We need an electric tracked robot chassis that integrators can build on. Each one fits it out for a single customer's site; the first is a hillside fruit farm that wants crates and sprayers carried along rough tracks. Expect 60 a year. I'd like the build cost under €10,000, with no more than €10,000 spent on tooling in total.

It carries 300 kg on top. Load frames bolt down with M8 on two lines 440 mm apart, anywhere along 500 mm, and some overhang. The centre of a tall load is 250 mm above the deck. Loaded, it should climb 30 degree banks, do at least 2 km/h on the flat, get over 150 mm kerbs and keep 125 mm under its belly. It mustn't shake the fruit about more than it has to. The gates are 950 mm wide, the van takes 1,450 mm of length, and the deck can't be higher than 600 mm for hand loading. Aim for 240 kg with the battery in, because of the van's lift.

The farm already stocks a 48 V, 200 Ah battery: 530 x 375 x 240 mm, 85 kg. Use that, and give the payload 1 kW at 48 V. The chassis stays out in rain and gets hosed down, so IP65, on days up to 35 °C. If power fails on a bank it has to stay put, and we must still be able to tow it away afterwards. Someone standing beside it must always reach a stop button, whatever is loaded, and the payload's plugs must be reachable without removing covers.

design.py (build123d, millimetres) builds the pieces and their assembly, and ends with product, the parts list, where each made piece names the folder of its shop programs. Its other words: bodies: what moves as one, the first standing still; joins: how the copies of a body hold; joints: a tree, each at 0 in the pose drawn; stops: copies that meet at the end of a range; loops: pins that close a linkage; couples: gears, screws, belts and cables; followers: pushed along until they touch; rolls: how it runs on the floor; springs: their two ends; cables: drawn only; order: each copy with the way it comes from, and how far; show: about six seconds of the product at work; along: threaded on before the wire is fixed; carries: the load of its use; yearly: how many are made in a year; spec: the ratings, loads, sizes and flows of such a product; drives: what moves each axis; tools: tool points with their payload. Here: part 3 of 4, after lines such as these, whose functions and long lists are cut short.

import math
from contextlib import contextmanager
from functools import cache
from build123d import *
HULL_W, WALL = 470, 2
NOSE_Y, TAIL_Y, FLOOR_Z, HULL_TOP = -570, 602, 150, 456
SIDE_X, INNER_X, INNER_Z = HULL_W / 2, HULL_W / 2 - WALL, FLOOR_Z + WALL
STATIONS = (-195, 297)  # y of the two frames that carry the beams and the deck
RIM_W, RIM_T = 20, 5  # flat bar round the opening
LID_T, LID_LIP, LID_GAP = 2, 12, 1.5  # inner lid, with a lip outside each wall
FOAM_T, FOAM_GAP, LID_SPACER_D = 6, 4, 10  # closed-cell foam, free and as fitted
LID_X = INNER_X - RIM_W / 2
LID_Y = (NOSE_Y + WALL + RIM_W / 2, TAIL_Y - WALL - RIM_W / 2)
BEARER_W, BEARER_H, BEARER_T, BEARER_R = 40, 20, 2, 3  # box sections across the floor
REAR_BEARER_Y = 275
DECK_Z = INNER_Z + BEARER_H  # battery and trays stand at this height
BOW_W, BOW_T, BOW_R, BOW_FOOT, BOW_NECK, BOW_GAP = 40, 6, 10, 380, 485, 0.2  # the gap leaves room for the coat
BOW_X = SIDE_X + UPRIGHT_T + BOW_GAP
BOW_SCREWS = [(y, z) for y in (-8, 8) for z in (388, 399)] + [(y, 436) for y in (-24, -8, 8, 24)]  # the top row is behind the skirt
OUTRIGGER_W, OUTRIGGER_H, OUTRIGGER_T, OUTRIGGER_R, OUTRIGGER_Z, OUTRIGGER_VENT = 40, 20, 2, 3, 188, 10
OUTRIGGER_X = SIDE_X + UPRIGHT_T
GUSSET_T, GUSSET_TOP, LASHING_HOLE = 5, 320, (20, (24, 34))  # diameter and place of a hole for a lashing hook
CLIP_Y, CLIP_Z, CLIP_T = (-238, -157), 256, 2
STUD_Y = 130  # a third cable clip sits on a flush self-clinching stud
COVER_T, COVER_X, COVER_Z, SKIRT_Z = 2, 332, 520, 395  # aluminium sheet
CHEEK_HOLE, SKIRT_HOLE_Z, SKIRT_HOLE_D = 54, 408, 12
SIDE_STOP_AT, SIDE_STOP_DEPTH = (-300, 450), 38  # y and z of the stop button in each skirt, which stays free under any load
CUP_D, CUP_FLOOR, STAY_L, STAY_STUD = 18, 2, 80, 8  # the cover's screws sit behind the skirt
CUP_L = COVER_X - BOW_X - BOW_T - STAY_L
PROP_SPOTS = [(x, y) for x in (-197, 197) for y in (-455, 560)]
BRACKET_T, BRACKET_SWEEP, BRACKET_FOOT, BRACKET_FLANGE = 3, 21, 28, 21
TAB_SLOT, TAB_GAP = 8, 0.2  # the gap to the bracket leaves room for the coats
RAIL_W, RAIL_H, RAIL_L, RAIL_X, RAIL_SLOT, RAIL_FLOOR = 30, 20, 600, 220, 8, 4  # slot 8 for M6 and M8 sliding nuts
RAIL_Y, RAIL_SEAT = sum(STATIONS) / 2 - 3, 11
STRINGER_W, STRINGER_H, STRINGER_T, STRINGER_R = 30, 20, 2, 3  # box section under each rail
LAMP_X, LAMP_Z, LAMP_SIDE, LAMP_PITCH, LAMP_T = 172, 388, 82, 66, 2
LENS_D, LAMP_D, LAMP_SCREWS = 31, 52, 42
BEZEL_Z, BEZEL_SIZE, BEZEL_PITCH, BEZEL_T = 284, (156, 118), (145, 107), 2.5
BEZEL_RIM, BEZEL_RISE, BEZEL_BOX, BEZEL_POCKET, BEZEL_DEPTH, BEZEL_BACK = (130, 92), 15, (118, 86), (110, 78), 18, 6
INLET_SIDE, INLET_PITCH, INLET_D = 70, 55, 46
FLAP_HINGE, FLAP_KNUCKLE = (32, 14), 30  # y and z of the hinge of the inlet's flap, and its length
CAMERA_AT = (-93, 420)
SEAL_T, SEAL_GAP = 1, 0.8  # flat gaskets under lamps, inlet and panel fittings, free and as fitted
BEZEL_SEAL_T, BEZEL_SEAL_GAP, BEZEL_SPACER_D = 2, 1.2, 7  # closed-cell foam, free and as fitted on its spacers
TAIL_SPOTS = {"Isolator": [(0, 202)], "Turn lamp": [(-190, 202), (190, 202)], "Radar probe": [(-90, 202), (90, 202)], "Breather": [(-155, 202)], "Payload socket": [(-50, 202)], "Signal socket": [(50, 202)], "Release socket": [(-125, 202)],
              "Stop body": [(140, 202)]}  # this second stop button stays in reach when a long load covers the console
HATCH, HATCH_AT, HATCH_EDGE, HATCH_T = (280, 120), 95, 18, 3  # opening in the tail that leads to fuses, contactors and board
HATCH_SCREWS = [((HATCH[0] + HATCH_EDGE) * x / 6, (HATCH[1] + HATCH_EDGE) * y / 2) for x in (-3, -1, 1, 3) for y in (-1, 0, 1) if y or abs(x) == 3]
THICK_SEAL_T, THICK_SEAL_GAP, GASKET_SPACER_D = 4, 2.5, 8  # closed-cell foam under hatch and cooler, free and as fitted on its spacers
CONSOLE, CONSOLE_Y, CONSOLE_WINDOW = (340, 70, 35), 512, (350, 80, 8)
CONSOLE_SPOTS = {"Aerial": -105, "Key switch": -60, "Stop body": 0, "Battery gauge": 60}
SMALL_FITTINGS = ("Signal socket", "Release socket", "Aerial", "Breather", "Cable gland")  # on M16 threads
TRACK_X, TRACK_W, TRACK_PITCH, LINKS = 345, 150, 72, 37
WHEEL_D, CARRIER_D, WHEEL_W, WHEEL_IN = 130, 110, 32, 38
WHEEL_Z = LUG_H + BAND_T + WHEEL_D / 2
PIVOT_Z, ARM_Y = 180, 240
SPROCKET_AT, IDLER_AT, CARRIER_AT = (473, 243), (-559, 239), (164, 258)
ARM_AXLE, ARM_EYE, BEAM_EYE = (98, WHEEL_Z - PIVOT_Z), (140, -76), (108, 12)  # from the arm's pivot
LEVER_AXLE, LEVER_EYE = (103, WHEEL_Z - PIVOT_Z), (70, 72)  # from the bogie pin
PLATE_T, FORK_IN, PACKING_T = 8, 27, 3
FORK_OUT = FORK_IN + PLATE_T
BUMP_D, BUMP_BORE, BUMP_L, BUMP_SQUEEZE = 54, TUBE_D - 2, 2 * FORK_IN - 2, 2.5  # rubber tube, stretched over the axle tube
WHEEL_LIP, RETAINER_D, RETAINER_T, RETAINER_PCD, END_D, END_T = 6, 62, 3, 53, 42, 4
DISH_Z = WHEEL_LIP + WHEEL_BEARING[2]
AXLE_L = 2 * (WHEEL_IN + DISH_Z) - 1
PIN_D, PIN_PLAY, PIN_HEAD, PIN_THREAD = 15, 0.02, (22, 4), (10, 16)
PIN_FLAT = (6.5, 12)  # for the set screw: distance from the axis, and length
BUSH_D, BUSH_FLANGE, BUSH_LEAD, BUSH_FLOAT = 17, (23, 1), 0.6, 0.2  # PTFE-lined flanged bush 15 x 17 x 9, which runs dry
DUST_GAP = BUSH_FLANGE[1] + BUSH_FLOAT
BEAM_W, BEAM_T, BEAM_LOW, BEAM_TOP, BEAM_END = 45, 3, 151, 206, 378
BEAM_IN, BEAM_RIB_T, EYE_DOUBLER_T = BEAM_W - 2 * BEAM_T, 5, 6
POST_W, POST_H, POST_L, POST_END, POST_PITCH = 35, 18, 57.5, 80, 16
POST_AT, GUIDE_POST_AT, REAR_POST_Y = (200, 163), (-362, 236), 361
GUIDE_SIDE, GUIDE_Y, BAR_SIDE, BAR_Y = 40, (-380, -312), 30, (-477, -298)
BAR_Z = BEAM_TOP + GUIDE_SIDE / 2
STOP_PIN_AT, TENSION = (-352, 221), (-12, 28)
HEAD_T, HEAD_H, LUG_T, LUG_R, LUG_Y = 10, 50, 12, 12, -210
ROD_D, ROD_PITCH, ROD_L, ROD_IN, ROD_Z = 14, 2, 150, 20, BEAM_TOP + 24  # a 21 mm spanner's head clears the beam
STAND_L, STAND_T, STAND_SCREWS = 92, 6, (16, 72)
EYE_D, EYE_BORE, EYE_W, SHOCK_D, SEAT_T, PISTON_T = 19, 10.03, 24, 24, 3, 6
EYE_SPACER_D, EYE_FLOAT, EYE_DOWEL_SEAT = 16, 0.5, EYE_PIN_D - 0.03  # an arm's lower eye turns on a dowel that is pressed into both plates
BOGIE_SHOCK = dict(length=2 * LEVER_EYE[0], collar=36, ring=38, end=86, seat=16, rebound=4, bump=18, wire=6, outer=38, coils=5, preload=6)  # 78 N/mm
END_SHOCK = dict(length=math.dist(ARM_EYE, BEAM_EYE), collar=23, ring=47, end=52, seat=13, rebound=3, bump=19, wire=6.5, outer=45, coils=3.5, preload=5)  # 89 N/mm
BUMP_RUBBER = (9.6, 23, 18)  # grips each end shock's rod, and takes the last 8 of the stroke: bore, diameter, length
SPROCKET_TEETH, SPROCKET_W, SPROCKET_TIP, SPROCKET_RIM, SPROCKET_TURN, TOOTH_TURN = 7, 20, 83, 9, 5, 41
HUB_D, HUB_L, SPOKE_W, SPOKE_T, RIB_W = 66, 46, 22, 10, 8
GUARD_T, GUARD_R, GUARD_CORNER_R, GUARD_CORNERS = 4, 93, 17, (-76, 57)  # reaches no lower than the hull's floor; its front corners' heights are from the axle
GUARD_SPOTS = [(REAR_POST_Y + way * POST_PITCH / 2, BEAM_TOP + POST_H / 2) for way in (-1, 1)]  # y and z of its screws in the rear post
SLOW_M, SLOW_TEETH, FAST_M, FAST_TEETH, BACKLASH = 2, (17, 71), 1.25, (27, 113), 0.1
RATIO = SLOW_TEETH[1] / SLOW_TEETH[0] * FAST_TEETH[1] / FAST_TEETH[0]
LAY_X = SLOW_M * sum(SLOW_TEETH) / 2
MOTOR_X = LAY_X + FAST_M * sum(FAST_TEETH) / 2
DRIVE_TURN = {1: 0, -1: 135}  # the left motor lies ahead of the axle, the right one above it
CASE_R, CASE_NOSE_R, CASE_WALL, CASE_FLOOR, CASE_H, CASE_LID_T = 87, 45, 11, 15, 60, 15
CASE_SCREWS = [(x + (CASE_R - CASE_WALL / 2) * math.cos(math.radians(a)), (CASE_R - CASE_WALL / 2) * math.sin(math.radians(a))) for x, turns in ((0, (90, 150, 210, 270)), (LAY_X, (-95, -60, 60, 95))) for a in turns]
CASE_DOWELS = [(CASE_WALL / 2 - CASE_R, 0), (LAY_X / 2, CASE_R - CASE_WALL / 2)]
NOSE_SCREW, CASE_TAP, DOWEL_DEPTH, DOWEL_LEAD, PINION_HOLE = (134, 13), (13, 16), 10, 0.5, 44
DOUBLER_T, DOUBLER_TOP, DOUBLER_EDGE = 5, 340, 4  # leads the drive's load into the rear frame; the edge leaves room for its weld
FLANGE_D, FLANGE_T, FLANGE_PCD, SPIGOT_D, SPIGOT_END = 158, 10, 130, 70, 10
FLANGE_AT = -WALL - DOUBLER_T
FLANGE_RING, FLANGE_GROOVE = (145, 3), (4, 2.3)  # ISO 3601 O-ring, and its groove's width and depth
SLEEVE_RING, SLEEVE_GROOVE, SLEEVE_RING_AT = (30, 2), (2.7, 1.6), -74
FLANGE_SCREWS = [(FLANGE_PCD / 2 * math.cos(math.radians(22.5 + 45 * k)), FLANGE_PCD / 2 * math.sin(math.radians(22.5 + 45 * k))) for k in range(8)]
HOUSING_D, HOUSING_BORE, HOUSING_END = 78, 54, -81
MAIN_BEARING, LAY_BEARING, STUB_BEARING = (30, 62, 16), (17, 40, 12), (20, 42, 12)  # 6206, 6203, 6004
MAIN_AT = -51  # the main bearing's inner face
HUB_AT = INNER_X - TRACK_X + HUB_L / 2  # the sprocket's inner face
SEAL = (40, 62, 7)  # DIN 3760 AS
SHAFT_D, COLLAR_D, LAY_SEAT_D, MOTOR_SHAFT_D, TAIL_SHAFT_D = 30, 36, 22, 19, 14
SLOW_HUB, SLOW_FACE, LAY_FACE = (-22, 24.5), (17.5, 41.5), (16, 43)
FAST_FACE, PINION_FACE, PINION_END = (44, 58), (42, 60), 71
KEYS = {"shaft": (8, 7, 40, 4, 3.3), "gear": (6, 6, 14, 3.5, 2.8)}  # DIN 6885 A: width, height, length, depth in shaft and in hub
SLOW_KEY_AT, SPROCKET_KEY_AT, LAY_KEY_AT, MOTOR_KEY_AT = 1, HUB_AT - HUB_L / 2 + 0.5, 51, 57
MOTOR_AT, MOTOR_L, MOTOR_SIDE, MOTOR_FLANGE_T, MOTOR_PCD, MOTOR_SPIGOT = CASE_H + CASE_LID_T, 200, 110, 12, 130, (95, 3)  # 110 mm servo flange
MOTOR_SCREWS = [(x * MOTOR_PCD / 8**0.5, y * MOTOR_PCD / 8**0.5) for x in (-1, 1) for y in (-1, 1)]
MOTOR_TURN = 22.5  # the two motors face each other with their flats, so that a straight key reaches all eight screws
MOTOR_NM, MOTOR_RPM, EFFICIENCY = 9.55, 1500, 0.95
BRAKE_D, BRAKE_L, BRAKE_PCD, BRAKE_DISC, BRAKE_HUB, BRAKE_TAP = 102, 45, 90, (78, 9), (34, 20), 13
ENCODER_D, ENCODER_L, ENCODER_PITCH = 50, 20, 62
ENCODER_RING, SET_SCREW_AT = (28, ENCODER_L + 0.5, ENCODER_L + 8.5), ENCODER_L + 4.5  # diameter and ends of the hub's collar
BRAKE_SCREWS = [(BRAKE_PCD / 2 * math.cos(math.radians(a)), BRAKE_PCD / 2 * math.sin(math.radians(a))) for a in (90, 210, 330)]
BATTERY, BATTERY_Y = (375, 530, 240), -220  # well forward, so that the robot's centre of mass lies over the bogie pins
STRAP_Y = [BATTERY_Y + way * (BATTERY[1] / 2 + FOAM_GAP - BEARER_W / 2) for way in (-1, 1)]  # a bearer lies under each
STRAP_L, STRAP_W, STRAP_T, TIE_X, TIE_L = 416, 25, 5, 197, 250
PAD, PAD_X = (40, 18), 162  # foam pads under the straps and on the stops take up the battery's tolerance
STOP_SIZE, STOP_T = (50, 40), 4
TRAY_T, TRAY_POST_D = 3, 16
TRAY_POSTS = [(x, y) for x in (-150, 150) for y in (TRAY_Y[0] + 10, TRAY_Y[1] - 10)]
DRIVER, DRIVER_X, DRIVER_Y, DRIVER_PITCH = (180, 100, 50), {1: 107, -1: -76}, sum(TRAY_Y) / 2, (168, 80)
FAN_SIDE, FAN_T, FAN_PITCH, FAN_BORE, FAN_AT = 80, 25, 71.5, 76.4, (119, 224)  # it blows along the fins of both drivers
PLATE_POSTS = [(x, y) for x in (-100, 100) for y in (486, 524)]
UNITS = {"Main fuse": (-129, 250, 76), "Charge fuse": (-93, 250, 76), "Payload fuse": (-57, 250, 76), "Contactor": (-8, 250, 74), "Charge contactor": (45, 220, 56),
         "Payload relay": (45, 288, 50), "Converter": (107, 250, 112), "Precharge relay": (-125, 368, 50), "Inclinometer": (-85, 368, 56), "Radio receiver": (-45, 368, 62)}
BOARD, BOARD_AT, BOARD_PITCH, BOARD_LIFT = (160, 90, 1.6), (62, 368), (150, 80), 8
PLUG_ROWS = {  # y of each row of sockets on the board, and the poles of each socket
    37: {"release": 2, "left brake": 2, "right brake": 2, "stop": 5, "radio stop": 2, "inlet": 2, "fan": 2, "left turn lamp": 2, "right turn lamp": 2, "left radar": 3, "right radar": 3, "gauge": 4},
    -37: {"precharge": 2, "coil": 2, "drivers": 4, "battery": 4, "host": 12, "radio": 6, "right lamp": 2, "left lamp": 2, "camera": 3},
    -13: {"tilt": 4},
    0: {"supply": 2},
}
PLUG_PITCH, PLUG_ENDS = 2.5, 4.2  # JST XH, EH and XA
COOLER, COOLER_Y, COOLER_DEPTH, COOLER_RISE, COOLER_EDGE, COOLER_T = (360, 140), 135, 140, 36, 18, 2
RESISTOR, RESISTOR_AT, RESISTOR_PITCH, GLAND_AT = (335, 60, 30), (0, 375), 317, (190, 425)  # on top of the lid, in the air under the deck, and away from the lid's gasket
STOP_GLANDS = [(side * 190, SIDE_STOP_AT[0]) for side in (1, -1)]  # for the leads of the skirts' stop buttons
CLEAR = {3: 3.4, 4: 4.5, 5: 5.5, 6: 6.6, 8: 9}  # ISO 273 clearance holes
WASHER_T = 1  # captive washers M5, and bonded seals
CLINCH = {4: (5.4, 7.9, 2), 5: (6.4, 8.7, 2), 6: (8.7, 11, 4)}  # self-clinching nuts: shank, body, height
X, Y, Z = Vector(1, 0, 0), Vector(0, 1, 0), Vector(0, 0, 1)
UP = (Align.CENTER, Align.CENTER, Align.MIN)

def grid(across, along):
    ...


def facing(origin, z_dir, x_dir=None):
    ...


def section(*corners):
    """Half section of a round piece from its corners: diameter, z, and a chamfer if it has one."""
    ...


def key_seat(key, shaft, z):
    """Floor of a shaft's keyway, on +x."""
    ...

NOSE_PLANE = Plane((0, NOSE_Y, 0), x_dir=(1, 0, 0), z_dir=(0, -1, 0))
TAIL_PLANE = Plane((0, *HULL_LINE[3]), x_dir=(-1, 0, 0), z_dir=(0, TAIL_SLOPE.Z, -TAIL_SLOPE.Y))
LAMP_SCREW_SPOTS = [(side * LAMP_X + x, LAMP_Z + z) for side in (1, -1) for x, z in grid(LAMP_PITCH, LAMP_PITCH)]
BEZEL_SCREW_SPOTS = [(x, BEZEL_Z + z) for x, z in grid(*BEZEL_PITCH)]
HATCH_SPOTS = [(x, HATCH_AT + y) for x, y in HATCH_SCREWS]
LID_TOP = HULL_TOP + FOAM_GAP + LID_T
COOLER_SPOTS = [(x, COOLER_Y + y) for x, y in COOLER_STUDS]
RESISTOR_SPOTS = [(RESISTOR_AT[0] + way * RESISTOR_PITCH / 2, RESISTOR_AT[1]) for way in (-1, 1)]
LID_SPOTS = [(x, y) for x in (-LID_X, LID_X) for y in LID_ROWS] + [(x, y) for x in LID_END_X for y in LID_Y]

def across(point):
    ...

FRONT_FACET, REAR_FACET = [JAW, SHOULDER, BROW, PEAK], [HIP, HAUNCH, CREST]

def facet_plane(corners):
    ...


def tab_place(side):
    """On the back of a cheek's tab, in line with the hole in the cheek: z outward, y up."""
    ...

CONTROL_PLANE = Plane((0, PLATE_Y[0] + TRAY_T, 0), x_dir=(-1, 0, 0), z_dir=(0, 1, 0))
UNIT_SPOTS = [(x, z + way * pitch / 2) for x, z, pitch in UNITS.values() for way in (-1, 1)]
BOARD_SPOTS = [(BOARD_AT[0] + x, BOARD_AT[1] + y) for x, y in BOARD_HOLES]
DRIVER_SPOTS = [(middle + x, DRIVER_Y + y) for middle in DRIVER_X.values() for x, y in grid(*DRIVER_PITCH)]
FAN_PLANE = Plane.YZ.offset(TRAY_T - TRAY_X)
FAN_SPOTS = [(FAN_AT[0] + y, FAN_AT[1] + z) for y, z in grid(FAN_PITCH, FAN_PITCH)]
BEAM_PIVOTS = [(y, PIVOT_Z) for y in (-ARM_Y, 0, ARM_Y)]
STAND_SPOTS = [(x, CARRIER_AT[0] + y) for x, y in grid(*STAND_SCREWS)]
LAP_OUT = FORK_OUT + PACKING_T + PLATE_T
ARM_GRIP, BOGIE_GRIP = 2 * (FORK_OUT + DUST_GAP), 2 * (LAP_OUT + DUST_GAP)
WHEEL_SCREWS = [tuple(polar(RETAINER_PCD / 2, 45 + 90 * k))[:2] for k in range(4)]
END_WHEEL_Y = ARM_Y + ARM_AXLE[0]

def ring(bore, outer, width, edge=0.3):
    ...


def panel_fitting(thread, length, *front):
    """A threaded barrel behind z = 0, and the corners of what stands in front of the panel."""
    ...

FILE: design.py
def make_side_stop_body():
    """Sealed at the back too, where its lead plugs in."""
    return panel_fitting(22, SIDE_STOP_DEPTH, (29.5, 0), (29.5, 11, 1), (0, 11))


def make_key_switch():
    with BuildPart() as switch:
        add(panel_fitting(22, 13, (30, 0), (30, 9, 1.5), (19, 9), (19, 11, 0.6), (0, 11)))
        with BuildSketch(Plane.YZ):
            with Locations((0, 20)):
                Rectangle(8, 20)
            with Locations((0, 32)):
                RectangleRounded(24, 20, 7)
        extrude(amount=1, both=True)
    return switch.part


def make_contact_block():
    """Snaps on the barrel of a 22 mm switch."""
    with BuildPart() as block:
        with Locations((0, 0, -13)):
            Box(29.5, 29.5, 10, align=(Align.CENTER, Align.CENTER, Align.MAX))
            with GridLocations(10, 0, 2, 1):
                Box(9.7, 38, 34, align=(Align.CENTER, Align.CENTER, Align.MAX))
    return block.part


def make_battery_gauge():
    return panel_fitting(22, 40, (29, 0), (29, 12, 1), (0, 12))


def make_turn_lamp():
    return panel_fitting(22, 26, (29, 0), (29, 13, 4), (0, 13))


def make_radar_probe():
    """Its face is turned up by 15 degrees, so that it looks level out of the sloping tail."""
    with BuildPart() as probe:
        add(panel_fitting(22, 20, (27, 0), (27, 12), (0, 12)))
        split(bisect_by=Plane((0, 0, 6), z_dir=Z.rotate(Axis.X, -15)), keep=Keep.BOTTOM)
    return probe.part


def make_signal_socket():
    return panel_fitting(16, 15, (20, 0), (20, 4, 0.4), (12, 4), (12, -5), (8.4, -5), (8.4, 3.5), (0, 3.5))


def make_aerial():
    return panel_fitting(16, 15, (24, 0), (24, 8, 2), (16, 8), (13, 39, 3), (0, 39))


def make_payload_socket():
    return panel_fitting(22, 22, (29, 0), (29, 4), (26, 4), (26, 19, 1.5), (0, 19))


def make_release_socket():
    return panel_fitting(16, 15, (20, 0), (20, 3), (18, 3), (18, 14, 1), (0, 14))


def make_cable_gland():
    with BuildPart() as gland:
        add(panel_fitting(16, 8, (20, 0), (20, 1), (16, 1), (16, 7), (19, 7), (19, 22, 3), (0, 22)))
        for z, height in ((1, 4), (7, 8)):  # hexagons of body and dome nut
            with BuildSketch(Plane.XY.offset(z)):
                RegularPolygon(20 / 2, 6, major_radius=False)
            extrude(amount=height)
        Hole(7.2 / 2)
    return gland.part


ISOLATOR_BARREL, ISOLATOR_DEPTH = 14, 48


def make_isolator():
    """Goes in from behind: z = 0 is its shoulder."""
    with BuildPart() as switch:
        revolve(section((0, -34), (40, -34, 2), (40, 0), (22, 0), (22, ISOLATOR_BARREL, 0.8), (10, ISOLATOR_BARREL), (10, 0), (0, 0)), Axis.Z)
        with Locations((0, 0, -ISOLATOR_DEPTH)):
            with GridLocations(22, 0, 2, 1):
                Cylinder(7, ISOLATOR_DEPTH - 30, align=UP)  # insulated studs
    return switch.part


def make_isolator_key():
    with BuildPart() as key:
        Cylinder(10 / 2, ISOLATOR_BARREL + 6, align=UP)
        with BuildSketch(Plane.XY.offset(ISOLATOR_BARREL + 2)):
            SlotOverall(50, 11)
        extrude(amount=16)
    return key.part


def make_breather():
    return panel_fitting(16, 12, (20, 0), (20, 8, 1.5), (0, 8))


def make_cable_clip():
    """Its tab lies on z = 0, and the loop along +y."""
    with BuildPart() as clip:
        with BuildSketch(Plane.YZ):
            with Locations((21, 13)):
                Circle(13)
            with Locations((7, CLIP_T / 2)):
                Rectangle(28, CLIP_T)
            with Locations((21, 13)):
                Circle(11, mode=Mode.SUBTRACT)
        extrude(amount=6, both=True)
        Hole(CLEAR[5] / 2)
    return clip.part


# ---- Bought: standard parts

HEX_KEY = {"ISO4762": {3: 2.5, 4: 3, 5: 4, 6: 5, 8: 6}, "ISO7380": {3: 2, 4: 2.5, 5: 3, 6: 4, 8: 5}, "ISO10642": {3: 2}}
CAP_HEAD, BUTTON_HEAD = {3: 5.5, 4: 7, 5: 8.5, 6: 10, 8: 13}, {3: 5.7, 4: 7.6, 5: 9.5, 6: 10.5, 8: 14}
NUTS = {4: (7, 3.2, 5), 5: (8, 4.7, 6.2), 6: (10, 5.2, 7), 10: (16, 8.4, 11.4), 14: (21, 12.8, 12.8)}  # across flats, hexagon's height, height


def screw(standard, d, length):
    top, shank = {"ISO4762": d, "ISO7380": 0.55 * d, "ISO10642": 0}[standard], [(0, -length), (d, -length, 0.12 * min(d, 5)), (d, 0)]
    if standard == "ISO4762":
        head = [*shank, (CAP_HEAD[d], 0), (CAP_HEAD[d], top, 0.1 * d)]
    elif standard == "ISO7380":
        head = [*shank, (BUTTON_HEAD[d], 0), (BUTTON_HEAD[d], 0.15 * top), (0.9 * BUTTON_HEAD[d], 0.42 * top), (0.7 * BUTTON_HEAD[d], 0.75 * top), (0.46 * BUTTON_HEAD[d], top)]
    else:
        head = [*shank[:2], (d, -0.62 * d), (2.24 * d, 0)]
    with BuildPart() as part:
        revolve(section(*head, (0, top)), Axis.Z)
        with BuildSketch(Plane.XY.offset(top)):
            RegularPolygon(HEX_KEY[standard][d] / 2, 6, major_radius=False)
        extrude(amount=-(0.55 if standard == "ISO4762" else 0.35) * d, mode=Mode.SUBTRACT)
    return part.part


def washer_screw(d, length):
    """A button screw with a captive washer, whose underside is z = 0."""
    with BuildPart() as part:
        with Locations((0, 0, WASHER_T)):
            add(screw("ISO7380", d, length))
        Cylinder(d, WASHER_T, align=UP)
    return part.part


def nut(d, flats, hexagon, height):
    with BuildPart() as part:
        with BuildSketch():
            RegularPolygon(flats / 2, 6, major_radius=False)
        extrude(amount=hexagon)
        Cylinder(0.44 * flats, height, align=UP)
        Hole(d / 2)
    return part.part

def clinch_nut(d):
    shank, body, height = CLINCH[d]
    with BuildPart() as part:
        revolve(section((d, -0.9), (shank, -0.9), (shank, 0), (body, 0), (body, height), (d, height)), Axis.Z)
    return part.part


def make_pivot_bush():
    """Rolled from strip, with its joint toward -y; the flange stands on z = 0, and is the thrust face."""
    flange, wall = BUSH_FLANGE
    with BuildPart() as bush:
        with Locations((0, 0, -PLATE_T)):
            Cylinder(BUSH_D / 2, PLATE_T + wall, align=UP)
        chamfer(bush.edges().filter_by(GeomType.CIRCLE).sort_by(Axis.Z)[0], BUSH_LEAD, BUSH_LEAD * math.tan(math.radians(20)), reference=bush.faces().filter_by(GeomType.CYLINDER)[0])
        Cylinder(flange / 2, wall, align=UP)
        Hole(PIN_D / 2)
        fillet(bush.edges().filter_by(GeomType.CIRCLE).group_by(Axis.Z)[-1].sort_by(SortBy.RADIUS)[0], 0.9 * wall)
        with Locations((0, -flange / 2, 0)):
            Box(0.1 + 0.008 * BUSH_D, flange, 3 * PLATE_T, mode=Mode.SUBTRACT)
    return bush.part


def rod(d, low, high):
    with BuildPart() as part:
        revolve(section((0, low), (d, low, 0.6), (d, high, 0.6), (0, high)), Axis.Z)
    return part.part


def spring_pin(length):
    """ISO 8752, 8 mm, as it sits in its hole; the slot lies along the load."""
    with BuildPart() as part:
        revolve(section((5, 0), (6.5, 0), (8, 1.8), (8, length - 1.8), (6.5, length), (5, length)), Axis.Z)
        Box(8, 1, length, align=(Align.MIN, Align.CENTER, Align.MIN), mode=Mode.SUBTRACT)
    return part.part


def o_ring(bore, cord):
    with BuildPart() as part:
        Torus((bore + cord) / 2, cord / 2)
    return part.part


def set_screw(d, length):
    with BuildPart() as part:
        add(rod(d, -length, 0))
        with BuildSketch():
            RegularPolygon(d / 4, 6, major_radius=False)
        extrude(amount=-0.6 * d, mode=Mode.SUBTRACT)
    return part.part


def make_skirt_stay():
    with BuildPart() as stay:
        with BuildSketch():
            RegularPolygon(8 / 2, 6, major_radius=False)
        extrude(amount=STAY_L)
        add(rod(5, -STAY_STUD, 1))
        with Locations((0, 0, STAY_L)):
            Hole(5 / 2, 12)
    return stay.part


def parallel_key(key):
    width, height, length = KEYS[key][:3]
    with BuildPart() as part:
        with BuildSketch():
            SlotOverall(length, width)
        extrude(amount=height)
    return part.part


def circlip(inner, outer, thickness, gap):
    with BuildPart() as part:
        Cylinder(outer / 2, thickness, align=UP)
        Hole(inner / 2)
        Box(gap, outer, 3 * thickness, align=(Align.CENTER, Align.MAX, Align.CENTER), mode=Mode.SUBTRACT)
    return part.part


def make_shaft_seal():
    """Air side at z = 0, with a dust lip; its rubber skin is 0.2 larger than the bore."""
    d, outer, width = SEAL[0], SEAL[1] + 0.2, SEAL[2]
    with BuildPart() as seal:
        revolve(section((outer, 0, 0.6), (outer, width, 0.6), (outer - 6, width), (outer - 6, 2), (d + 4.4, 2), (d + 5, 6.4), (d + 3, 6.6), (d, 5), (d + 2.8, 2), (d, 0.6), (d + 3, 0)), Axis.Z)
    return seal.part


def bearing_ring(size, outer):
    bore, d, width = size
    race = bore + 0.32 * (d - bore)
    return ring(race + 0.2, d, width) if outer else ring(bore, race, width)


# ---- Where every copy stands, in the order in which the robot goes together

SIDES = {1: "left", -1: "right"}
PLACES, BODIES, BENCHES = {}, {"hull": []}, [[]]
JOINS, JOINTS, STOPS, LOOPS, COUPLES, SPRINGS, DRIVES, FOLLOWERS = [], [], [], [], [], [], [], []
WHEELS = {side: [] for side in SIDES}


def xyz(vector):
    return [round(value, 4) for value in vector]


def sideways(x, spot, way):
    """At x and a spot's y and z, its z along +x or -x and its y up."""
    return facing((x, *spot), X * way, Y * way)


def plate_place(x, spot, way, u, thickness=PLATE_T):
    """One of a pair of plates that point to +y or -y, its near face at u from the middle plane."""
    return sideways(x + (u if u * way > 0 else u - way * thickness), spot, way)


def normal(place):
    return Plane(place).z_dir


def pattern(frame, spots, z=0, flip=False):
    return [frame * Pos(x, y, z) * Rot(180 * flip, 0, 0) for x, y in spots]


def put(piece, place, body="hull", **joins):
    PLACES.setdefault(piece, []).append(place)
    copy = f"{piece}-{len(PLACES[piece])}"
    BODIES.setdefault(body, []).append(copy)
    for kind, others in joins.items():
        JOINS.extend([copy, other, kind] for other in (others if isinstance(others, list) else [others]))
    return copy


def step(copies, *moves, **words):
    """One step of the order; the moves lead from the copies' place outward."""
    if len(moves) == 1:
        words |= {"from": xyz(moves[0].normalized()), "travel": round(moves[0].length, 2)}
    elif moves:
        words["path"] = [xyz(move) for move in moves]
    BENCHES[-1].append({"put": copies, **words})


def fit(piece, places, travel=0, body="hull", way=None, **joins):
    """Places one copy or a list of them, and puts them in along their own z unless a way is given."""
    many = isinstance(places, list)
    copies = [put(piece, place, body, **joins) for place in (places if many else [places])]
    step(copies, *[(way or normal(PLACES[piece][-1])) * travel] if travel else [])
    return copies if many else copies[0]


@contextmanager
def bench(name, *moves):
    """What is built aside, and then put in as one."""
    BENCHES.append([])
    yield
    steps = BENCHES.pop()
    BENCHES[0].append({"group": name, "steps": steps})
    step([f"@{name}"], *moves)


def joint(name, on, at, axis, kind="hinge", **words):
    JOINTS.append({"name": name, "type": kind, "on": on, "moves": name, "at": xyz(at), "axis": xyz(axis), **words})
    return name


def stops(name, ends, *pairs):
    STOPS.extend({"joint": name, "at": end, "between": pair} for end, pair in zip(ends, pairs))


def bearing(name, place, travel, shaft, seat):
    """Both rings in one step; shaft and seat are each a body and the copy that grips the ring, if one does."""
    rings = [put(f"{name} {ring}", place, body, press=grip) for ring, (body, *grip) in (("inner", shaft), ("outer", seat))]
    step(rings, normal(place) * travel)
    return rings


def weld_hull():
    floor = fit("Hull floor", Location())
    step([put("Clinch nut M4", place, press=floor) for place in pattern(NOSE_PLANE.location, LAMP_SCREW_SPOTS + BEZEL_SCREW_SPOTS, -WALL, True)], Y * 20, Z * 250)
    fit("Clinch nut M5", pattern(TAIL_PLANE.location, HATCH_SPOTS, -WALL, True), 20, press=floor)
    walls = {side: fit(f"{SIDES[side].title()} side", sideways(min(side * INNER_X, side * SIDE_X), (0, 0), 1), 40 * side, weld=floor) for side in SIDES}
    bearers = fit("Bearer", [sideways(0, (y, INNER_Z + BEARER_H / 2), 1) for y in (*STRAP_Y, STATIONS[0], REAR_BEARER_Y)], 320, way=Z, weld=[floor, *walls.values()])
    stop_plates = []
    for way, y, bearer in zip((-1, 1), STRAP_Y, bearers):  # the posts take the tie rods, and stop the battery sideways
        fit("Tray post", [Pos(side * TIE_X, y, DECK_Z) for side in SIDES], 320, weld=bearer)
        places = [facing((side * PAD_X, y + way * BEARER_W / 2, INNER_Z), Y * way, X * -way) for side in SIDES]
        stop_plates += fit("Battery stop", places, 320, way=Z, weld=[floor, bearer])
    fit("Tray post", pattern(Location(), TRAY_POSTS + PLATE_POSTS, INNER_Z), 320, weld=floor)
    rims = [fit("Side rim", Pos(side * LID_X, sum(LID_Y) / 2, HULL_TOP - RIM_T), 30, weld=[walls[side], floor]) for side in SIDES]
    fit("End rim", [Pos(0, y, HULL_TOP - RIM_T) * Rot(0, 0, 90) for y in LID_Y], 30, weld=[floor, *rims])
    for side, name in SIDES.items():
        fit(f"{name.title()} doubler", sideways(min(side * SIDE_X, side * (SIDE_X + DOUBLER_T)), (0, 0), 1), 40 * side, weld=walls[side])
        fit("Clinch stud M5", sideways(side * SIDE_X, (STUD_Y, CLIP_Z), -side), -20, press=walls[side])
        with bench(f"{name} bracket", X * side * 40):
            bracket = fit(f"{name.title()} bracket", Location(), weld=walls[side])
            fit("Clinch nut M5", pattern(tab_place(side), [(0, 0)], -TAB_GAP - BRACKET_T, True), 10, press=bracket)
    return walls, stop_plates


def weld_beam(side, wall):
    x, webs = side * TRACK_X, []
    for y in STATIONS:
        doubler = [f"{SIDES[side].title()} doubler-1"] * (y == STATIONS[1])
        upright = fit("Upright", sideways(side * SIDE_X, (y, 0), side), 40, weld=[wall, *doubler])
        outrigger = fit("Outrigger", sideways(side * OUTRIGGER_X, (y, OUTRIGGER_Z), side), 40, weld=upright)
        webs.append(outrigger)
        for piece, way in (("Gusset", 1), ("Knee", -1)):
            place = facing((side * OUTRIGGER_X, y + side * GUSSET_T / 2, OUTRIGGER_Z + way * OUTRIGGER_H / 2), -side * Y, side * X)
            webs.append(fit(piece, place, 110, way=side * X, weld=[upright, outrigger]))
    with bench(f"{SIDES[side]} beam", X * side * 100):
        beam = fit("Side beam", Pos(x, 0, 0), weld=webs)
        fit("Clinch nut M6", pattern(Pos(x, 0, 0), STAND_SPOTS, BEAM_TOP - BEAM_T, True), 60, press=beam)
        fit("Beam rib", [facing((x, y + BEAM_RIB_T / 2, BEAM_LOW + BEAM_T), -Y, X) for y in STATIONS], 60, way=-Z, weld=beam)
        places = [plate_place(x, (0, 0), way, out * (BEAM_IN / 2 - EYE_DOUBLER_T), EYE_DOUBLER_T) for way in (-1, 1) for out in (1, -1)]
        fit("Eye doubler", places, 60, way=-Z, weld=beam)
        fit("Pivot boss", [sideways(x, spot, side) for spot in BEAM_PIVOTS], 60, weld=beam)
        fit("Beam floor", Pos(x, 0, BEAM_LOW), -20, weld=beam)
        fit("Guard post", [sideways(x + side * (BEAM_W / 2 + POST_L), (way * POST_AT[0], POST_AT[1]), side) for way in (-1, 1)], 30, weld=beam)
        fit("Rear post", sideways(x + side * POST_END, (REAR_POST_Y, BEAM_TOP + POST_H / 2), side), 30, way=Z, weld=beam)
        guide = fit("Tensioner guide", Pos(x, 0, BAR_Z), 50, weld=beam)
        fit("Guard post", sideways(x + side * (GUIDE_SIDE / 2 + POST_L), GUIDE_POST_AT, side), 30, weld=guide)
        lug = fit("Tensioner lug", facing((x, LUG_Y + LUG_T, ROD_Z), -Y, X), 40, way=Z, weld=beam)
    return guide, lug


def close_station(name, body, x, spot, piece, side):
    """Spacers, wheels and end screws on an axle that is in its fork."""
    for way in (1, -1):
        frame = sideways(x + way * WHEEL_IN, spot, way)
        wheel = joint(f"{name} {'outer' if way == side else 'inner'}", body, (x, *spot), X)
        fit("Wheel spacer", sideways(x + way * FORK_OUT, spot, way), 30, body)
        with bench(wheel, X * way * 28):
            hub = fit("Wheel hub", frame, 0, wheel)
            bearing("Wheel bearing", frame * Pos(0, 0, WHEEL_LIP), 40, [body], [wheel, hub])
            disc = fit(piece, frame, 40, wheel, press=hub)
            fit("Bearing retainer", frame * Pos(0, 0, DISH_Z), 20, wheel)
            fit("Sunk screw M3x25", pattern(frame, WHEEL_SCREWS, DISH_Z + RETAINER_T), 35, wheel)
        fit("End disc", frame * Pos(0, 0, DISH_Z), 15, body)
        fit("Button screw M8x20", frame * Pos(0, 0, DISH_Z + RETAINER_T + 1 + END_T), 25, body)
        WHEELS[side].append((wheel, disc, body))


def fit_tensioner(side, guide, lug):
    """The front nut pushes the idler out, and the rear one locks it against the lug."""
    x, name = side * TRACK_X, SIDES[side]
    # Each nut's range is what frees the bar's whole travel; it could run on along the rod
    nuts = {f"{name} tension nut": 360 * (TENSION[1] + 1) / ROD_PITCH, f"{name} lock nut": 360 * (1 - TENSION[0]) / ROD_PITCH}
    slide = joint(f"{name} tensioner", "hull", (x, GUIDE_Y[0], BAR_Z), Y, "slide", range=list(TENSION), after=nuts)
    setting = JOINTS[-1]
    front, rear = [joint(nut, slide, (x, LUG_Y, ROD_Z), Y * way, "screw", pitch=ROD_PITCH, range=[0, turn]) for (nut, turn), way in zip(nuts.items(), (-1, 1))]
    with bench(slide, Y * -330):
        bar = fit("Tensioner bar", Pos(x, 0, BAR_Z), 0, slide)
        head = fit("Tensioner head", facing((x, BAR_Y[0], BAR_Z), -Y, X), 20, slide, weld=bar)
        fit("Idler cheek", [sideways(x + u, IDLER_AT, 1) for u in (FORK_IN, -FORK_OUT)], 20, slide, -Y, weld=head)
        fit("Tension rod", facing((x, BAR_Y[1] - ROD_IN + ROD_L, ROD_Z), Y, X), 40, slide, weld=bar)  # screwed in, and tacked
        fit("Axle tube", sideways(x, IDLER_AT, 1), 50, slide, Z)
        fit("Axle", sideways(x, IDLER_AT, 1), AXLE_L, slide)
        close_station(f"{name} idler", slide, x, IDLER_AT, "Road wheel", side)
        setting["holds_by"] = [fit("Nut M14", facing((x, LUG_Y, ROD_Z), -Y, X), -60, front), lug]
    pin = fit("Stop pin", sideways(x, STOP_PIN_AT, side), 30, slide, press=bar)
    fit("Nut M14", facing((x, LUG_Y + LUG_T, ROD_Z), Y, X), 40, rear)
    stops(slide, TENSION, [pin, guide], [pin, guide])


def fit_carrier(side):
    x, name = side * TRACK_X, f"{SIDES[side]} carrier"
    with bench(f"{name} stand", Z * 120):
        base = fit("Carrier base", Pos(x, CARRIER_AT[0], BEAM_TOP))
        fit("Carrier cheek", [facing((x + u, *CARRIER_AT), X, -Z) for u in (FORK_IN, -FORK_OUT)], 20, way=Z, weld=base)
        fit("Axle tube", sideways(x, CARRIER_AT, 1), 50, way=Z)
        fit("Axle", sideways(x, CARRIER_AT, 1), AXLE_L)
        close_station(name, "hull", x, CARRIER_AT, "Carrier wheel", side)
    fit("Button screw M6x16", pattern(Pos(x, 0, 0), STAND_SPOTS, BEAM_TOP + STAND_T), 100)


def swing(shock, first, second, travel):
    """Degrees by which two eyes close about their pivot while the shock between them shortens."""
    def spread(length):
        a, b = math.hypot(*first), math.hypot(*second)
        return math.degrees(math.acos((a * a + b * b - length * length) / (2 * a * b)))

    return round(spread(shock["length"]) - spread(shock["length"] - travel), 2)


def put_shock(kind, shock, name, upper, lower, start, end):
    """Hung between two bodies; returns its copies."""
    way = (end - start).normalized()
    frame = facing(start, way, X)
    case = joint(f"{name} shock", upper, start, X)
    piston = joint(f"{name} piston", case, start, way, "slide", range=[-shock["bump"], shock["rebound"]])
    copies = [put(f"{kind} shock body", frame, case), put(f"{kind} shock rod", frame, piston), put(f"{kind} shock spring", frame * Pos(0, 0, shock["collar"]), piston)]
    if shock is END_SHOCK:
        copies.append(put("End shock bump rubber", frame * Pos(0, 0, shock["length"] - shock["seat"] - BUMP_RUBBER[2]), piston))
    LOOPS.append({"between": [piston, lower], "at": xyz(end), "axis": [1, 0, 0]})
    SPRINGS.append({"copy": copies[2], "from": [case, xyz(start + way * shock["collar"])], "to": [piston, xyz(end - way * shock["seat"])]})
    stops(piston, (-shock["bump"], shock["rebound"]), copies[:2], copies[:2])
    step(copies)
    return copies


def eye_spacers(eye):
    return [facing(eye + X * way * EYE_W / 2, X * way, Y) for way in (1, -1)]


def pin_eye(pin, eye, half, side, body):
    fit(pin, facing(eye + X * side * half, X * side, Y), 2 * half + 20, body)
    fit("Eye circlip", facing(eye - X * side * (half + EYE_FLOAT), X * -side, Y), 10, body)


def pin_pivot(pin, grip, x, y, side):
    fit(pin, sideways(x + side * grip / 2, (y, PIVOT_Z), side), grip + 40)
    fit("Set screw M6x8", facing((x, y, PIVOT_Z - PIN_FLAT[0] - 8), -Z, X), 30)
    fit("Washer M10", sideways(x - side * grip / 2, (y, PIVOT_Z), -side), 25)
    fit("Lock nut M10", sideways(x - side * (grip / 2 + 2), (y, PIVOT_Z), -side), 25)


def bush_place(x, y, way):
    """Its joint lies ahead or behind, out of the load."""
    return sideways(x, (y, PIVOT_Z), way) * Rot(0, 0, 90)


def fit_bush(x, y, out, body, plate):
    """In a plate beside the boss, with the ring that seals the gap round its flange."""
    fit("Pivot bush", bush_place(x + out * FORK_IN, y, -out), 30, body, press=plate)
    fit("Boss ring", sideways(x + out * (FORK_IN - DUST_GAP / 2), (y, PIVOT_Z), out), -10, body)


def fit_bogie(side):
    x, name, floor = side * TRACK_X, SIDES[side], f"Beam floor-{1 if side > 0 else 2}"
    rock = round(math.degrees(math.asin((BEAM_LOW - BUMP_D / 2 + BUMP_SQUEEZE - PIVOT_Z) / math.hypot(*LEVER_AXLE)) - math.atan2(*LEVER_AXLE[::-1])), 2)
    spread = [swing(BOGIE_SHOCK, LEVER_EYE, LEVER_EYE, travel) for travel in (-BOGIE_SHOCK["rebound"], BOGIE_SHOCK["bump"])]
    # The robot's weight keeps the wheels on the track, and the ground under it moves levers and arms: that is their "load".
    front = joint(f"{name} bogie", "hull", (x, 0, PIVOT_Z), X, range=[-rock, rock], holds_by="load")
    rear = joint(f"{name} rear lever", front, (x, 0, PIVOT_Z), X, range=spread, holds_by="load")
    sleeves, eyes = {}, {way: Vector(x, way * LEVER_EYE[0], PIVOT_Z + LEVER_EYE[1]) for way in (-1, 1)}
    for way, body in ((1, rear), (-1, front)):
        spot = (way * LEVER_AXLE[0], WHEEL_Z)
        with bench(body, *([Z * -150] if way > 0 else [Y * -20, Z * -150])):
            tube = fit("Axle tube", sideways(x, spot, 1), 0, body)
            sleeves[way] = fit("Bump sleeve", sideways(x, spot, 1), 60, body, press=tube)
            fit("Axle", sideways(x, spot, 1), AXLE_L, body)
            for out in (1, -1):
                with bench(f"{body} plate {out}", X * out * 40):
                    plate = fit("Rear lever" if way > 0 else "Front lever", plate_place(x, (0, PIVOT_Z), way, out * FORK_IN), 0, body)
                    if way > 0:
                        fit_bush(x, 0, out, body, plate)
                    else:
                        plate = fit("Lever packing", plate_place(x, (0, PIVOT_Z), way, out * FORK_OUT, PACKING_T), 20, body, X * out, weld=plate)
                        plate = fit("Lever lap", plate_place(x, (0, PIVOT_Z), way, out * (FORK_OUT + PACKING_T)), 20, body, X * out, weld=plate)
                        fit("Pivot bush", bush_place(x + out * LAP_OUT, 0, out), 30, body, press=plate)  # its flange runs under the pin's head or washer
            close_station(f"{name} wheel {3 if way > 0 else 2}", body, x, spot, "Road wheel", side)
    fit("Lap ring", [sideways(x + out * (FORK_OUT + PACKING_T / 2), (0, PIVOT_Z), out) for out in (1, -1)], 50, way=Y)
    pin_pivot("Bogie pin", BOGIE_GRIP, x, 0, side)
    with bench(f"{name} bogie shock", Z * 60):
        shock = put_shock("Bogie", BOGIE_SHOCK, front, front, rear, eyes[-1], eyes[1])
    for way, body in ((1, rear), (-1, front)):
        fit("Eye spacer", eye_spacers(eyes[way]), 30, body, Z)
        pin_eye("Lever eye pin", eyes[way], FORK_OUT, side, body)
    stops(front, (-rock, rock), [sleeves[-1], floor], [sleeves[1], floor])
    stops(rear, spread, shock[:2], shock[:2])


def fit_arm(side, way):
    x, y, name = side * TRACK_X, way * ARM_Y, f"{SIDES[side]} {'rear' if way > 0 else 'front'} arm"
    ends = [swing(END_SHOCK, ARM_EYE, BEAM_EYE, travel) for travel in (-END_SHOCK["rebound"], END_SHOCK["bump"])]
    arm = joint(name, "hull", (x, y, PIVOT_Z), X * way, range=ends, holds_by="load")
    upper, lower = [Vector(x, y + way * eye[0], PIVOT_Z + eye[1]) for eye in (BEAM_EYE, ARM_EYE)]
    spot = (way * END_WHEEL_Y, WHEEL_Z)
    with bench(arm, Z * -100):
        shock = put_shock("End", END_SHOCK, arm, "hull", arm, upper, lower)
        pin = fit("Eye dowel", facing(lower - X * FORK_OUT, X, Y), 80, arm)
        for place in eye_spacers(lower):
            fit("Eye spacer", place, 30, arm)
        for out in (1, -1):
            with bench(f"{arm} plate {out}", X * out * 40):
                plate = fit("Arm plate", plate_place(x, (y, PIVOT_Z), way, out * FORK_IN), 0, arm, press=pin)
                fit_bush(x, y, out, arm, plate)
        fit("Axle tube", sideways(x, spot, 1), 50, arm, -Z)
        fit("Axle", sideways(x, spot, 1), AXLE_L, arm)
        close_station(f"{SIDES[side]} wheel {4 if way > 0 else 1}", arm, x, spot, "Road wheel", side)
    for out in (1, -1):
        fit("Pin ring", sideways(x + out * (FORK_OUT + DUST_GAP / 2), (y, PIVOT_Z), out), 20)
    pin_pivot("Arm pin", ARM_GRIP, x, y, side)
    pin_eye("Beam eye pin", upper, BEAM_W / 2, side, "hull")
    stops(arm, ends, shock[:2], shock[:2])


def drive_frame(side):
    return sideways(side * INNER_X, SPROCKET_AT, -side) * Rot(0, 0, DRIVE_TURN[side])


def motor_frame(side):
    return drive_frame(side) * Pos(MOTOR_X, 0, MOTOR_AT) * Rot(0, 0, 90 + MOTOR_TURN)


def fit_sealed(screw_name, size, places, travel):
    """Screws that pass through the hull's wall, each on a bonded seal."""
    fit(f"Bonded seal {size}", places, travel)
    fit(screw_name, [place * Pos(0, 0, WASHER_T) for place in places], travel)


def fit_key(piece, key, shaft, z, frame, body):
    return fit(piece, frame * key_seat(key, shaft, z).location, 15, body)


def shaft_frames(side):
    """Output, lay and motor shaft, each turned so that its teeth mesh."""
    turns = [(180 - SPROCKET_TURN if side > 0 else SPROCKET_TURN) - DRIVE_TURN[side]]
    for small, large in (SLOW_TEETH, FAST_TEETH):
        turns.append(180 + (180 - large * turns[-1]) / small)
    return [drive_frame(side) * Pos(x, 0, 0) * Rot(0, 0, turn) for x, turn in zip((0, LAY_X, MOTOR_X), turns)]


def fit_gearbox(side):
    frame, name, inward, (main, lay, _) = drive_frame(side), SIDES[side], X * -side, shaft_frames(side)
    output, lay_body = joint(f"{name} track", "hull", main.position, X), joint(f"{name} lay shaft", "hull", lay.position, X)
    with bench(f"{name} gearbox", inward * 28, Z * 17, inward * 132, Z * 320):
        case = fit("Gear case", frame)
        bearing("Lay bearing", lay * Pos(0, 0, CASE_FLOOR - LAY_BEARING[2]), 70, [lay_body], ["hull", case])
        with bench(f"{name} output shaft", inward * 200):
            shaft = fit("Output shaft", main, 0, output)
            fit_key("Key 8x7x40", "shaft", SHAFT_D, SLOW_KEY_AT, main, output)
            slow = fit("Slow wheel", main, 110, output)
            fit("Shaft circlip", main * Pos(0, 0, SLOW_HUB[1]), 60, output)
        with bench(lay_body, inward * 70):
            lay_shaft = fit("Lay shaft", lay, 0, lay_body, press=f"Lay bearing inner-{len(PLACES['Lay bearing inner'])}")
            for turn in (0, 180):
                fit_key("Key 6x6x14", "gear", LAY_SEAT_D, LAY_KEY_AT, lay * Rot(0, 0, turn), lay_body)
            fast_wheel = fit("Fast wheel", lay, 40, lay_body)
            fit("Shim ring", lay * Pos(0, 0, CASE_H - 1), 20, lay_body)
        fit("Dowel 5x16", pattern(frame, CASE_DOWELS, CASE_H - 8), 20)
        bearing("Lay bearing", lay * Pos(0, 0, CASE_H), 20, [lay_body, lay_shaft], ["hull"])
        bearing("Stub bearing", main * Pos(0, 0, CASE_H), 20, [output, shaft], ["hull"])
        fit("Case lid", frame * Pos(0, 0, CASE_H), 30)
        fit("Cap screw M5x25", pattern(frame, CASE_SCREWS, MOTOR_AT), 30)
    fit_sealed("Button screw M5x20", "M5", pattern(frame, [NOSE_SCREW], FLANGE_AT, True), 25)
    with bench(f"{name} housing", inward * -160):  # its bearing is drawn home by the seal sleeve and a screw in the shaft's end
        housing = fit("Bearing housing", frame)
        bearing("Main bearing", frame * Pos(0, 0, MAIN_AT - MAIN_BEARING[2]), -40, [output, shaft], ["hull", housing])
        fit("Bore circlip", frame * Pos(0, 0, MAIN_AT - MAIN_BEARING[2] - 2), -20)
        fit("Shaft seal", frame * Pos(0, 0, HOUSING_END + 1), -20, press=housing)
        fit("Flange ring", frame * Pos(0, 0, FLANGE_AT - FLANGE_GROOVE[1] / 2), 30)
    fit_sealed("Cap screw M8x30", "M8", pattern(frame, FLANGE_SCREWS, FLANGE_AT - FLANGE_T, True), 130)
    with bench(f"{name} seal sleeve", inward * -80):
        fit("Seal sleeve", main, 0, output)
        fit("Sleeve ring", main * Pos(0, 0, SLEEVE_RING_AT), 15, output)
    fit_key("Key 8x7x40", "shaft", SHAFT_D, SPROCKET_KEY_AT, main, output)
    sprocket = fit("Sprocket", sideways(side * TRACK_X, SPROCKET_AT, 1) * Rot(0, 0, SPROCKET_TURN), 60 * side, output)
    fit("Sprocket disc", main * Pos(0, 0, HUB_AT - HUB_L) * Rot(180, 0, 0), 20, output)
    fit("Button screw M8x20", main * Pos(0, 0, HUB_AT - HUB_L - 5) * Rot(180, 0, 0), 30, output)
    COUPLES.append({"follows": lay_body, "drive": output, "ratio": -SLOW_TEETH[1] / SLOW_TEETH[0], "between": [lay_shaft, slow]})
    return sprocket, fast_wheel


def fit_motor(side, fast_wheel):
    name, inward, fast = SIDES[side], X * -side, shaft_frames(side)[2]
    motor, spindle, rotor_body = motor_frame(side), fast * Pos(0, 0, MOTOR_AT), joint(f"{name} rotor", "hull", fast.position, X)
    with bench(f"{name} motor", inward * 38.5, Z * 300):
        stator, rotor = put("Motor stator", motor), put("Motor rotor", spindle, rotor_body)
        step([stator, rotor])
        fit_key("Key 6x6x14", "gear", MOTOR_SHAFT_D, MOTOR_KEY_AT, fast, rotor_body)
        pinion = fit("Motor pinion", fast, -40, rotor_body)
        fit("Penny washer", fast * Pos(0, 0, PINION_FACE[0] - 1.5), -10, rotor_body)
        fit("Button screw M6x16", fast * Pos(0, 0, PINION_FACE[0] - 1.5) * Rot(180, 0, 0), 25, rotor_body)
        fit_key("Key 6x6x14", "gear", MOTOR_SHAFT_D, MOTOR_L + BRAKE_HUB[1] / 2, spindle, rotor_body)
        step([put("Brake body", motor * Pos(0, 0, MOTOR_L)), put("Brake disc", spindle * Pos(0, 0, MOTOR_L), rotor_body)], inward * 80)
        fit("Cap screw M5x55", pattern(motor, BRAKE_SCREWS, MOTOR_L + BRAKE_L), 65)
        step([put("Encoder body", motor * Pos(0, 0, MOTOR_L + BRAKE_L)), put("Encoder hub", spindle * Pos(0, 0, MOTOR_L + BRAKE_L), rotor_body)], inward * 40)
        fit("Set screw M4x6", spindle * facing((TAIL_SHAFT_D / 2 + 6, 0, MOTOR_L + BRAKE_L + SET_SCREW_AT), X), 10, rotor_body)
        fit("Button screw M4x10", pattern(motor, [(way * ENCODER_PITCH / 2, 0) for way in (1, -1)], MOTOR_L + BRAKE_L + 2), 35)
    step([put("Cap screw M8x25", place) for place in pattern(motor, MOTOR_SCREWS, MOTOR_FLANGE_T)], inward * (MOTOR_L + 2 * BRAKE_L), Z * 300)  # along the motor's flutes
    COUPLES.append({"follows": rotor_body, "drive": f"{name} lay shaft", "ratio": -FAST_TEETH[1] / FAST_TEETH[0], "between": [pinion, fast_wheel]})
    rated = MOTOR_NM * RATIO * EFFICIENCY
    DRIVES.append({"joint": f"{name} track", "by": [stator, rotor], "rated": int(rated), "peak": int(2.5 * rated), "speed": int(6 * MOTOR_RPM / RATIO), "brake": True})


def fit_track(side, sprocket):
    track = put("Track", Pos(side * TRACK_X, 0, 0))
    step([track], in_place="wound")  # the endless track is worked on over the drawn-back idler, with the outer discs off
    COUPLES.extend({"follows": wheel, "drive": f"{SIDES[side]} track", "between": [disc, sprocket], "belt": track} for wheel, disc, _ in WHEELS[side])
    bogie = f"{SIDES[side]} bogie"
    FOLLOWERS.append({"joint": bogie, "between": [next(disc for _, disc, body in WHEELS[side] if body == bogie), track], "toward": 1})


def fit_guard(side):
    fit("Sprocket guard", plate_place(side * TRACK_X, SPROCKET_AT, 1, side * POST_END, GUARD_T), 30 * side)
    fit("Button screw M6x12", [sideways(side * (TRACK_X + POST_END + GUARD_T), spot, side) for spot in GUARD_SPOTS], 25)


def fit_nose():
    nose = NOSE_PLANE.location
    for side, name in SIDES.items():
        frame = nose * Pos(side * LAMP_X, LAMP_Z, 0)
        with bench(f"{name} lamp", Y * -80):
            flange = fit("Lamp flange", frame * Pos(0, 0, SEAL_GAP))
            fit("Lamp hood", frame * Pos(0, 0, SEAL_GAP + LAMP_T), 20, weld=flange)
            fit("Lamp gasket", frame, -20)
            step([put("Lamp body", frame), put("Lamp lens", frame)], Y * 30)
            fit("Button screw M3x8", pattern(frame, [(way * LAMP_SCREWS / 2, 0) for way in (1, -1)], SEAL_GAP + LAMP_T), 65)
    fit("Button screw M4x10", pattern(nose, LAMP_SCREW_SPOTS, SEAL_GAP + LAMP_T), 65)
    frame = nose * Pos(0, BEZEL_Z, BEZEL_SEAL_GAP)
    with bench("inlet", Y * -70):
        fit("Inlet bezel", frame)
        fit("Inlet gasket", frame * Pos(0, 0, -BEZEL_DEPTH), 45)
        inlet = frame * Pos(0, 0, SEAL_GAP - BEZEL_DEPTH)
        step([put("Charge inlet", inlet), put("Inlet hinge pin", inlet * facing((0, *FLAP_HINGE), X))], Y * -75)
        fit("Button screw M4x12", pattern(frame, grid(INLET_PITCH, INLET_PITCH), SEAL_GAP + 5 - BEZEL_DEPTH), 45)
        fit("Bezel gasket", frame * Pos(0, 0, -(BEZEL_SEAL_GAP + BEZEL_SEAL_T) / 2), -60)
        fit("Bezel spacer", pattern(nose, BEZEL_SCREW_SPOTS), -60)
    fit("Button screw M4x10", pattern(nose, BEZEL_SCREW_SPOTS, BEZEL_SEAL_GAP + BEZEL_T), 30)
    fit("Sealing washer M12", nose * Pos(*CAMERA_AT, 0), 70)
    fit("Camera", nose * Pos(*CAMERA_AT, SEAL_GAP), 70)
    fit("Panel nut M12", pattern(nose, [CAMERA_AT], -WALL, True), 30)


def fit_panel(piece, face):
    """From outside through a 2 mm panel, on a sealing washer and with a nut behind."""
    size, place = "M16" if piece in SMALL_FITTINGS else "M22", face * Pos(0, 0, SEAL_GAP)
    fit(f"Sealing washer {size}", face, 20)
    copies = [put(piece, place)]
    if piece in ("Stop body", "Side stop body"):
        copies.append(put(piece.replace("body", "head"), place))
    step(copies, normal(place) * 45)
    fit(f"Panel nut {size}", face * Pos(0, 0, -WALL) * Rot(180, 0, 0), 45)
    if piece in ("Stop body", "Key switch"):
        fit(f"{piece.split()[0]} contacts", place, -15)


def fit_tail():
    for piece, spots in TAIL_SPOTS.items():
        for face in pattern(TAIL_PLANE.location, spots):
            if piece != "Isolator":
                fit_panel(piece, face)
                continue
            shoulder = face * Pos(0, 0, -WALL - SEAL_GAP)
            fit("Sealing washer M22", shoulder, -20)
            step([put(piece, shoulder)], normal(shoulder) * -35, Z * 160)
            fit("Panel nut M22", face, 20)
            fit("Isolator key", shoulder, 20)

def fit_hatch():
    frame = TAIL_PLANE.location * Pos(0, HATCH_AT, 0)
    fit("Hatch gasket", frame * Pos(0, 0, (THICK_SEAL_GAP - THICK_SEAL_T) / 2), 20)
    fit("Gasket spacer", pattern(frame, HATCH_SCREWS), 20)
    fit("Hatch", frame * Pos(0, 0, THICK_SEAL_GAP), 20)
    fit("Sealing screw M5x12", pattern(frame, HATCH_SCREWS, THICK_SEAL_GAP + HATCH_T), 20)


def fit_electrics():
    for side in SIDES:
        places = [sideways(side * INNER_X, (y, CLIP_Z), -side) for y in (*CLIP_Y, STUD_Y)]
        fit("Cable clip", places, 40)
        fit_sealed("Button screw M5x12", "M5", [sideways(side * SIDE_X, (y, CLIP_Z), side) for y in CLIP_Y], 20)
        fit("Lock nut M5", [place * Pos(0, 0, CLIP_T) for place in places], 30)
    with bench("driver tray", Z * 320):
        tray, top, wall = fit("Driver tray", Location()), DECK_Z + TRAY_T, FAN_PLANE.location
        for places in (pattern(Location(), DRIVER_SPOTS, DECK_Z, True), pattern(wall, FAN_SPOTS, -TRAY_T, True)):
            fit("Clinch nut M4", places, 10, press=tray)
        fan = wall * Pos(*FAN_AT, 0)
        step([put("Fan frame", fan), put("Fan rotor", fan, joint("fan", "hull", fan.position, X))], X * 40)
        fit("Cap screw M4x30", pattern(wall, FAN_SPOTS, FAN_T), 40)
        fit("Motor driver", [Pos(x, DRIVER_Y, top) for x in DRIVER_X.values()], 100)
        fit("Button screw M4x10", pattern(Location(), DRIVER_SPOTS, top + 3), 100)
    with bench("control plate", Z * 300):
        plate, frame = fit("Control plate", Location()), CONTROL_PLANE.location
        fit("Clinch nut M4", pattern(frame, UNIT_SPOTS, -TRAY_T, True), 10, press=plate)
        fit("Standoff", pattern(frame, BOARD_SPOTS, -TRAY_T), -15, press=plate)
        for unit, (x, z, _) in UNITS.items():
            fit(unit, frame * Pos(x, z, 0), 100)
        fit("Button screw M4x10", pattern(frame, UNIT_SPOTS, 3), 100)
        fit("Controller board", frame * Pos(*BOARD_AT, BOARD_LIFT - TRAY_T), 40)
        fit("Button screw M3x8", pattern(frame, BOARD_SPOTS, BOARD_LIFT - TRAY_T + BOARD[2]), 30)
    fit("Button screw M6x12", pattern(Location(), TRAY_POSTS + PLATE_POSTS, DECK_Z + TRAY_T), 300)


def fit_battery(stop_plates):
    for place, stop in zip(PLACES["Battery stop"], stop_plates):
        fit("Battery pad", place * Pos(0, STOP_SIZE[1] - PAD[1] / 2, 0) * Rot(180, 0, 0), 15, glue=stop)
    ties, top = [(side * TIE_X, y) for side in SIDES for y in STRAP_Y], DECK_Z + BATTERY[2] + FOAM_GAP
    fit("Tie rod", pattern(Location(), ties, DECK_Z + BEARER_H - 12 + TIE_L), 300)
    for z in (DECK_Z + BEARER_H, top - NUTS[6][1]):  # one nut locks the rod, and one sets the squeeze of the pads
        fit("Nut M6", pattern(Location(), ties, z), 300)
    fit("Battery", Pos(0, BATTERY_Y, DECK_Z), 300)
    for k, y in enumerate(STRAP_Y):
        with bench(f"strap {k + 1}", Z * 60):
            pads = fit("Battery pad", pattern(Location(), [(side * PAD_X, y) for side in SIDES], top - FOAM_GAP))
            fit("Battery strap", Pos(0, y, top), 20, glue=pads)
    fit("Lock nut M6", pattern(Location(), ties, top + STRAP_T), 50)


def fit_lid():
    top = Pos(0, 0, LID_TOP)
    fit("Lid gasket", Pos(0, 0, HULL_TOP - (FOAM_T - FOAM_GAP) / 2), 20)
    fit("Lid spacer", pattern(Location(), LID_SPOTS, HULL_TOP), 20)
    with bench("lid", Z * (COOLER_DEPTH + 20)):
        lid = fit("Lid", top * Pos(0, 0, -LID_T))
        console = fit("Console", top * Pos(0, CONSOLE_Y, 0), 20, weld=lid)
        fit("Console end", [sideways(side * CONSOLE[0] / 2, (CONSOLE_Y, LID_TOP), side) for side in SIDES], 50, way=Z, weld=[lid, console])
        fit("Clinch stud M4", pattern(top, COOLER_SPOTS + RESISTOR_SPOTS, -LID_T), -20, press=lid)
        for piece, x in CONSOLE_SPOTS.items():
            fit_panel(piece, top * Pos(x, CONSOLE_Y, CONSOLE[2]))
        for spot in (GLAND_AT, *STOP_GLANDS):
            fit_panel("Cable gland", top * Pos(*spot, 0))
        fit("Cooler gasket", top * Pos(0, COOLER_Y, (THICK_SEAL_GAP - THICK_SEAL_T) / 2), 20)
        fit("Gasket spacer", pattern(top, COOLER_SPOTS), 20)
        fit("Cooler", top * Pos(0, COOLER_Y, THICK_SEAL_GAP), COOLER_DEPTH + 20)
        fit("Braking resistor", top * Pos(*RESISTOR_AT, 0), 20)
        fit("Lock nut M4", pattern(top, COOLER_SPOTS, THICK_SEAL_GAP + COOLER_T), 50)
        fit("Metal lock nut M4", pattern(top, RESISTOR_SPOTS, 2), 50)
    fit("Sealing screw M5x12", pattern(top, LID_SPOTS), 20)
    fit("Cover prop", pattern(top, PROP_SPOTS), 20, glue=lid)


def fit_cover():
    with bench("deck frame", Z * 150):
        bows = fit("Deck bow", [Pos(0, y, 0) for y in STATIONS])
        fit("Deck stringer", [facing((side * RAIL_X, STATIONS[0] + BOW_W / 2, COVER_Z - STRINGER_H / 2), Y, X) for side in SIDES], 30, way=Z, weld=bows)  # welded beside and below, so that the top stays flat
    for side in SIDES:
        fit("Washer screw M5x12", [sideways(side * (BOW_X + BOW_T), (station + y, z), side) for station in STATIONS for y, z in BOW_SCREWS], 20)
        fit("Skirt stay", [sideways(side * (BOW_X + BOW_T), (y, SKIRT_HOLE_Z), side) for y in STATIONS], 20)
    cups = {side: [sideways(side * (COVER_X - CUP_L), (y, SKIRT_HOLE_Z), side) for y in STATIONS] for side in SIDES}
    with bench("cover", Z * 140):
        top = fit("Cover top", Location())
        for side, name in SIDES.items():
            skirt = fit(f"{name.title()} skirt", Location(), 40, way=X * side, weld=top)
            for piece, corners in (("Front facet", FRONT_FACET), ("Rear facet", REAR_FACET)):
                plane = facet_plane(corners)
                if side < 0:
                    plane = Plane(across(plane.origin + plane.z_dir * COVER_T), x_dir=across(plane.x_dir), z_dir=-across(plane.z_dir))
                fit(piece, plane.location, 30 * side, weld=[top, skirt])
            fit("Screw cup", cups[side], -20, weld=skirt)
            fit("Cheek tab", tab_place(side), -20, weld=skirt)
        for side in SIDES:
            fit_panel("Side stop body", sideways(side * (COVER_X + COVER_T), SIDE_STOP_AT, side))
    for side in SIDES:
        fit("Button screw M5x10", [place * Pos(0, 0, CUP_FLOOR) for place in cups[side]], 25)
        fit("Button screw M5x10", tab_place(side) * Pos(0, 0, COVER_T), 35)
    rails = fit("Deck rail", [facing((side * RAIL_X, RAIL_Y, COVER_Z + COVER_T + RAIL_H / 2), -Y, X) for side in SIDES], 30, way=Z)
    fit("Button screw M6x12", pattern(Location(), [(side * RAIL_X, y) for side in SIDES for y in STATIONS], COVER_Z + COVER_T + RAIL_FLOOR), 35)
    return rails


def put_together():
    walls, stop_plates = weld_hull()
    beams = {side: weld_beam(side, walls[side]) for side in SIDES}
    gears = {side: fit_gearbox(side) for side in SIDES}
    for side in SIDES:
        fit_motor(side, gears[side][1])
    for side, (guide, lug) in beams.items():
        fit_carrier(side)
        fit_bogie(side)
        for way in (-1, 1):
            fit_arm(side, way)
        fit_tensioner(side, guide, lug)
        fit_track(side, gears[side][0])
        fit_guard(side)
    fit_electrics()
    fit_tail()
    fit_nose()
    fit_battery(stop_plates)
    fit_lid()
    fit_hatch()
    return fit_cover()


RAILS = put_together()


# ---- Harness: power runs along the left wall, signals along the right one

def plug_spots():
    """The middle of each socket on the board; the rows end at its +x side."""
    spots = {}
    for y, row in PLUG_ROWS.items():
        x = BOARD_PITCH[0] / 2 - 6
        for name, poles in reversed(row.items()):
            width = poles * PLUG_PITCH + PLUG_ENDS
            spots[name], x = (x - width / 2, y), x - width
    return spots
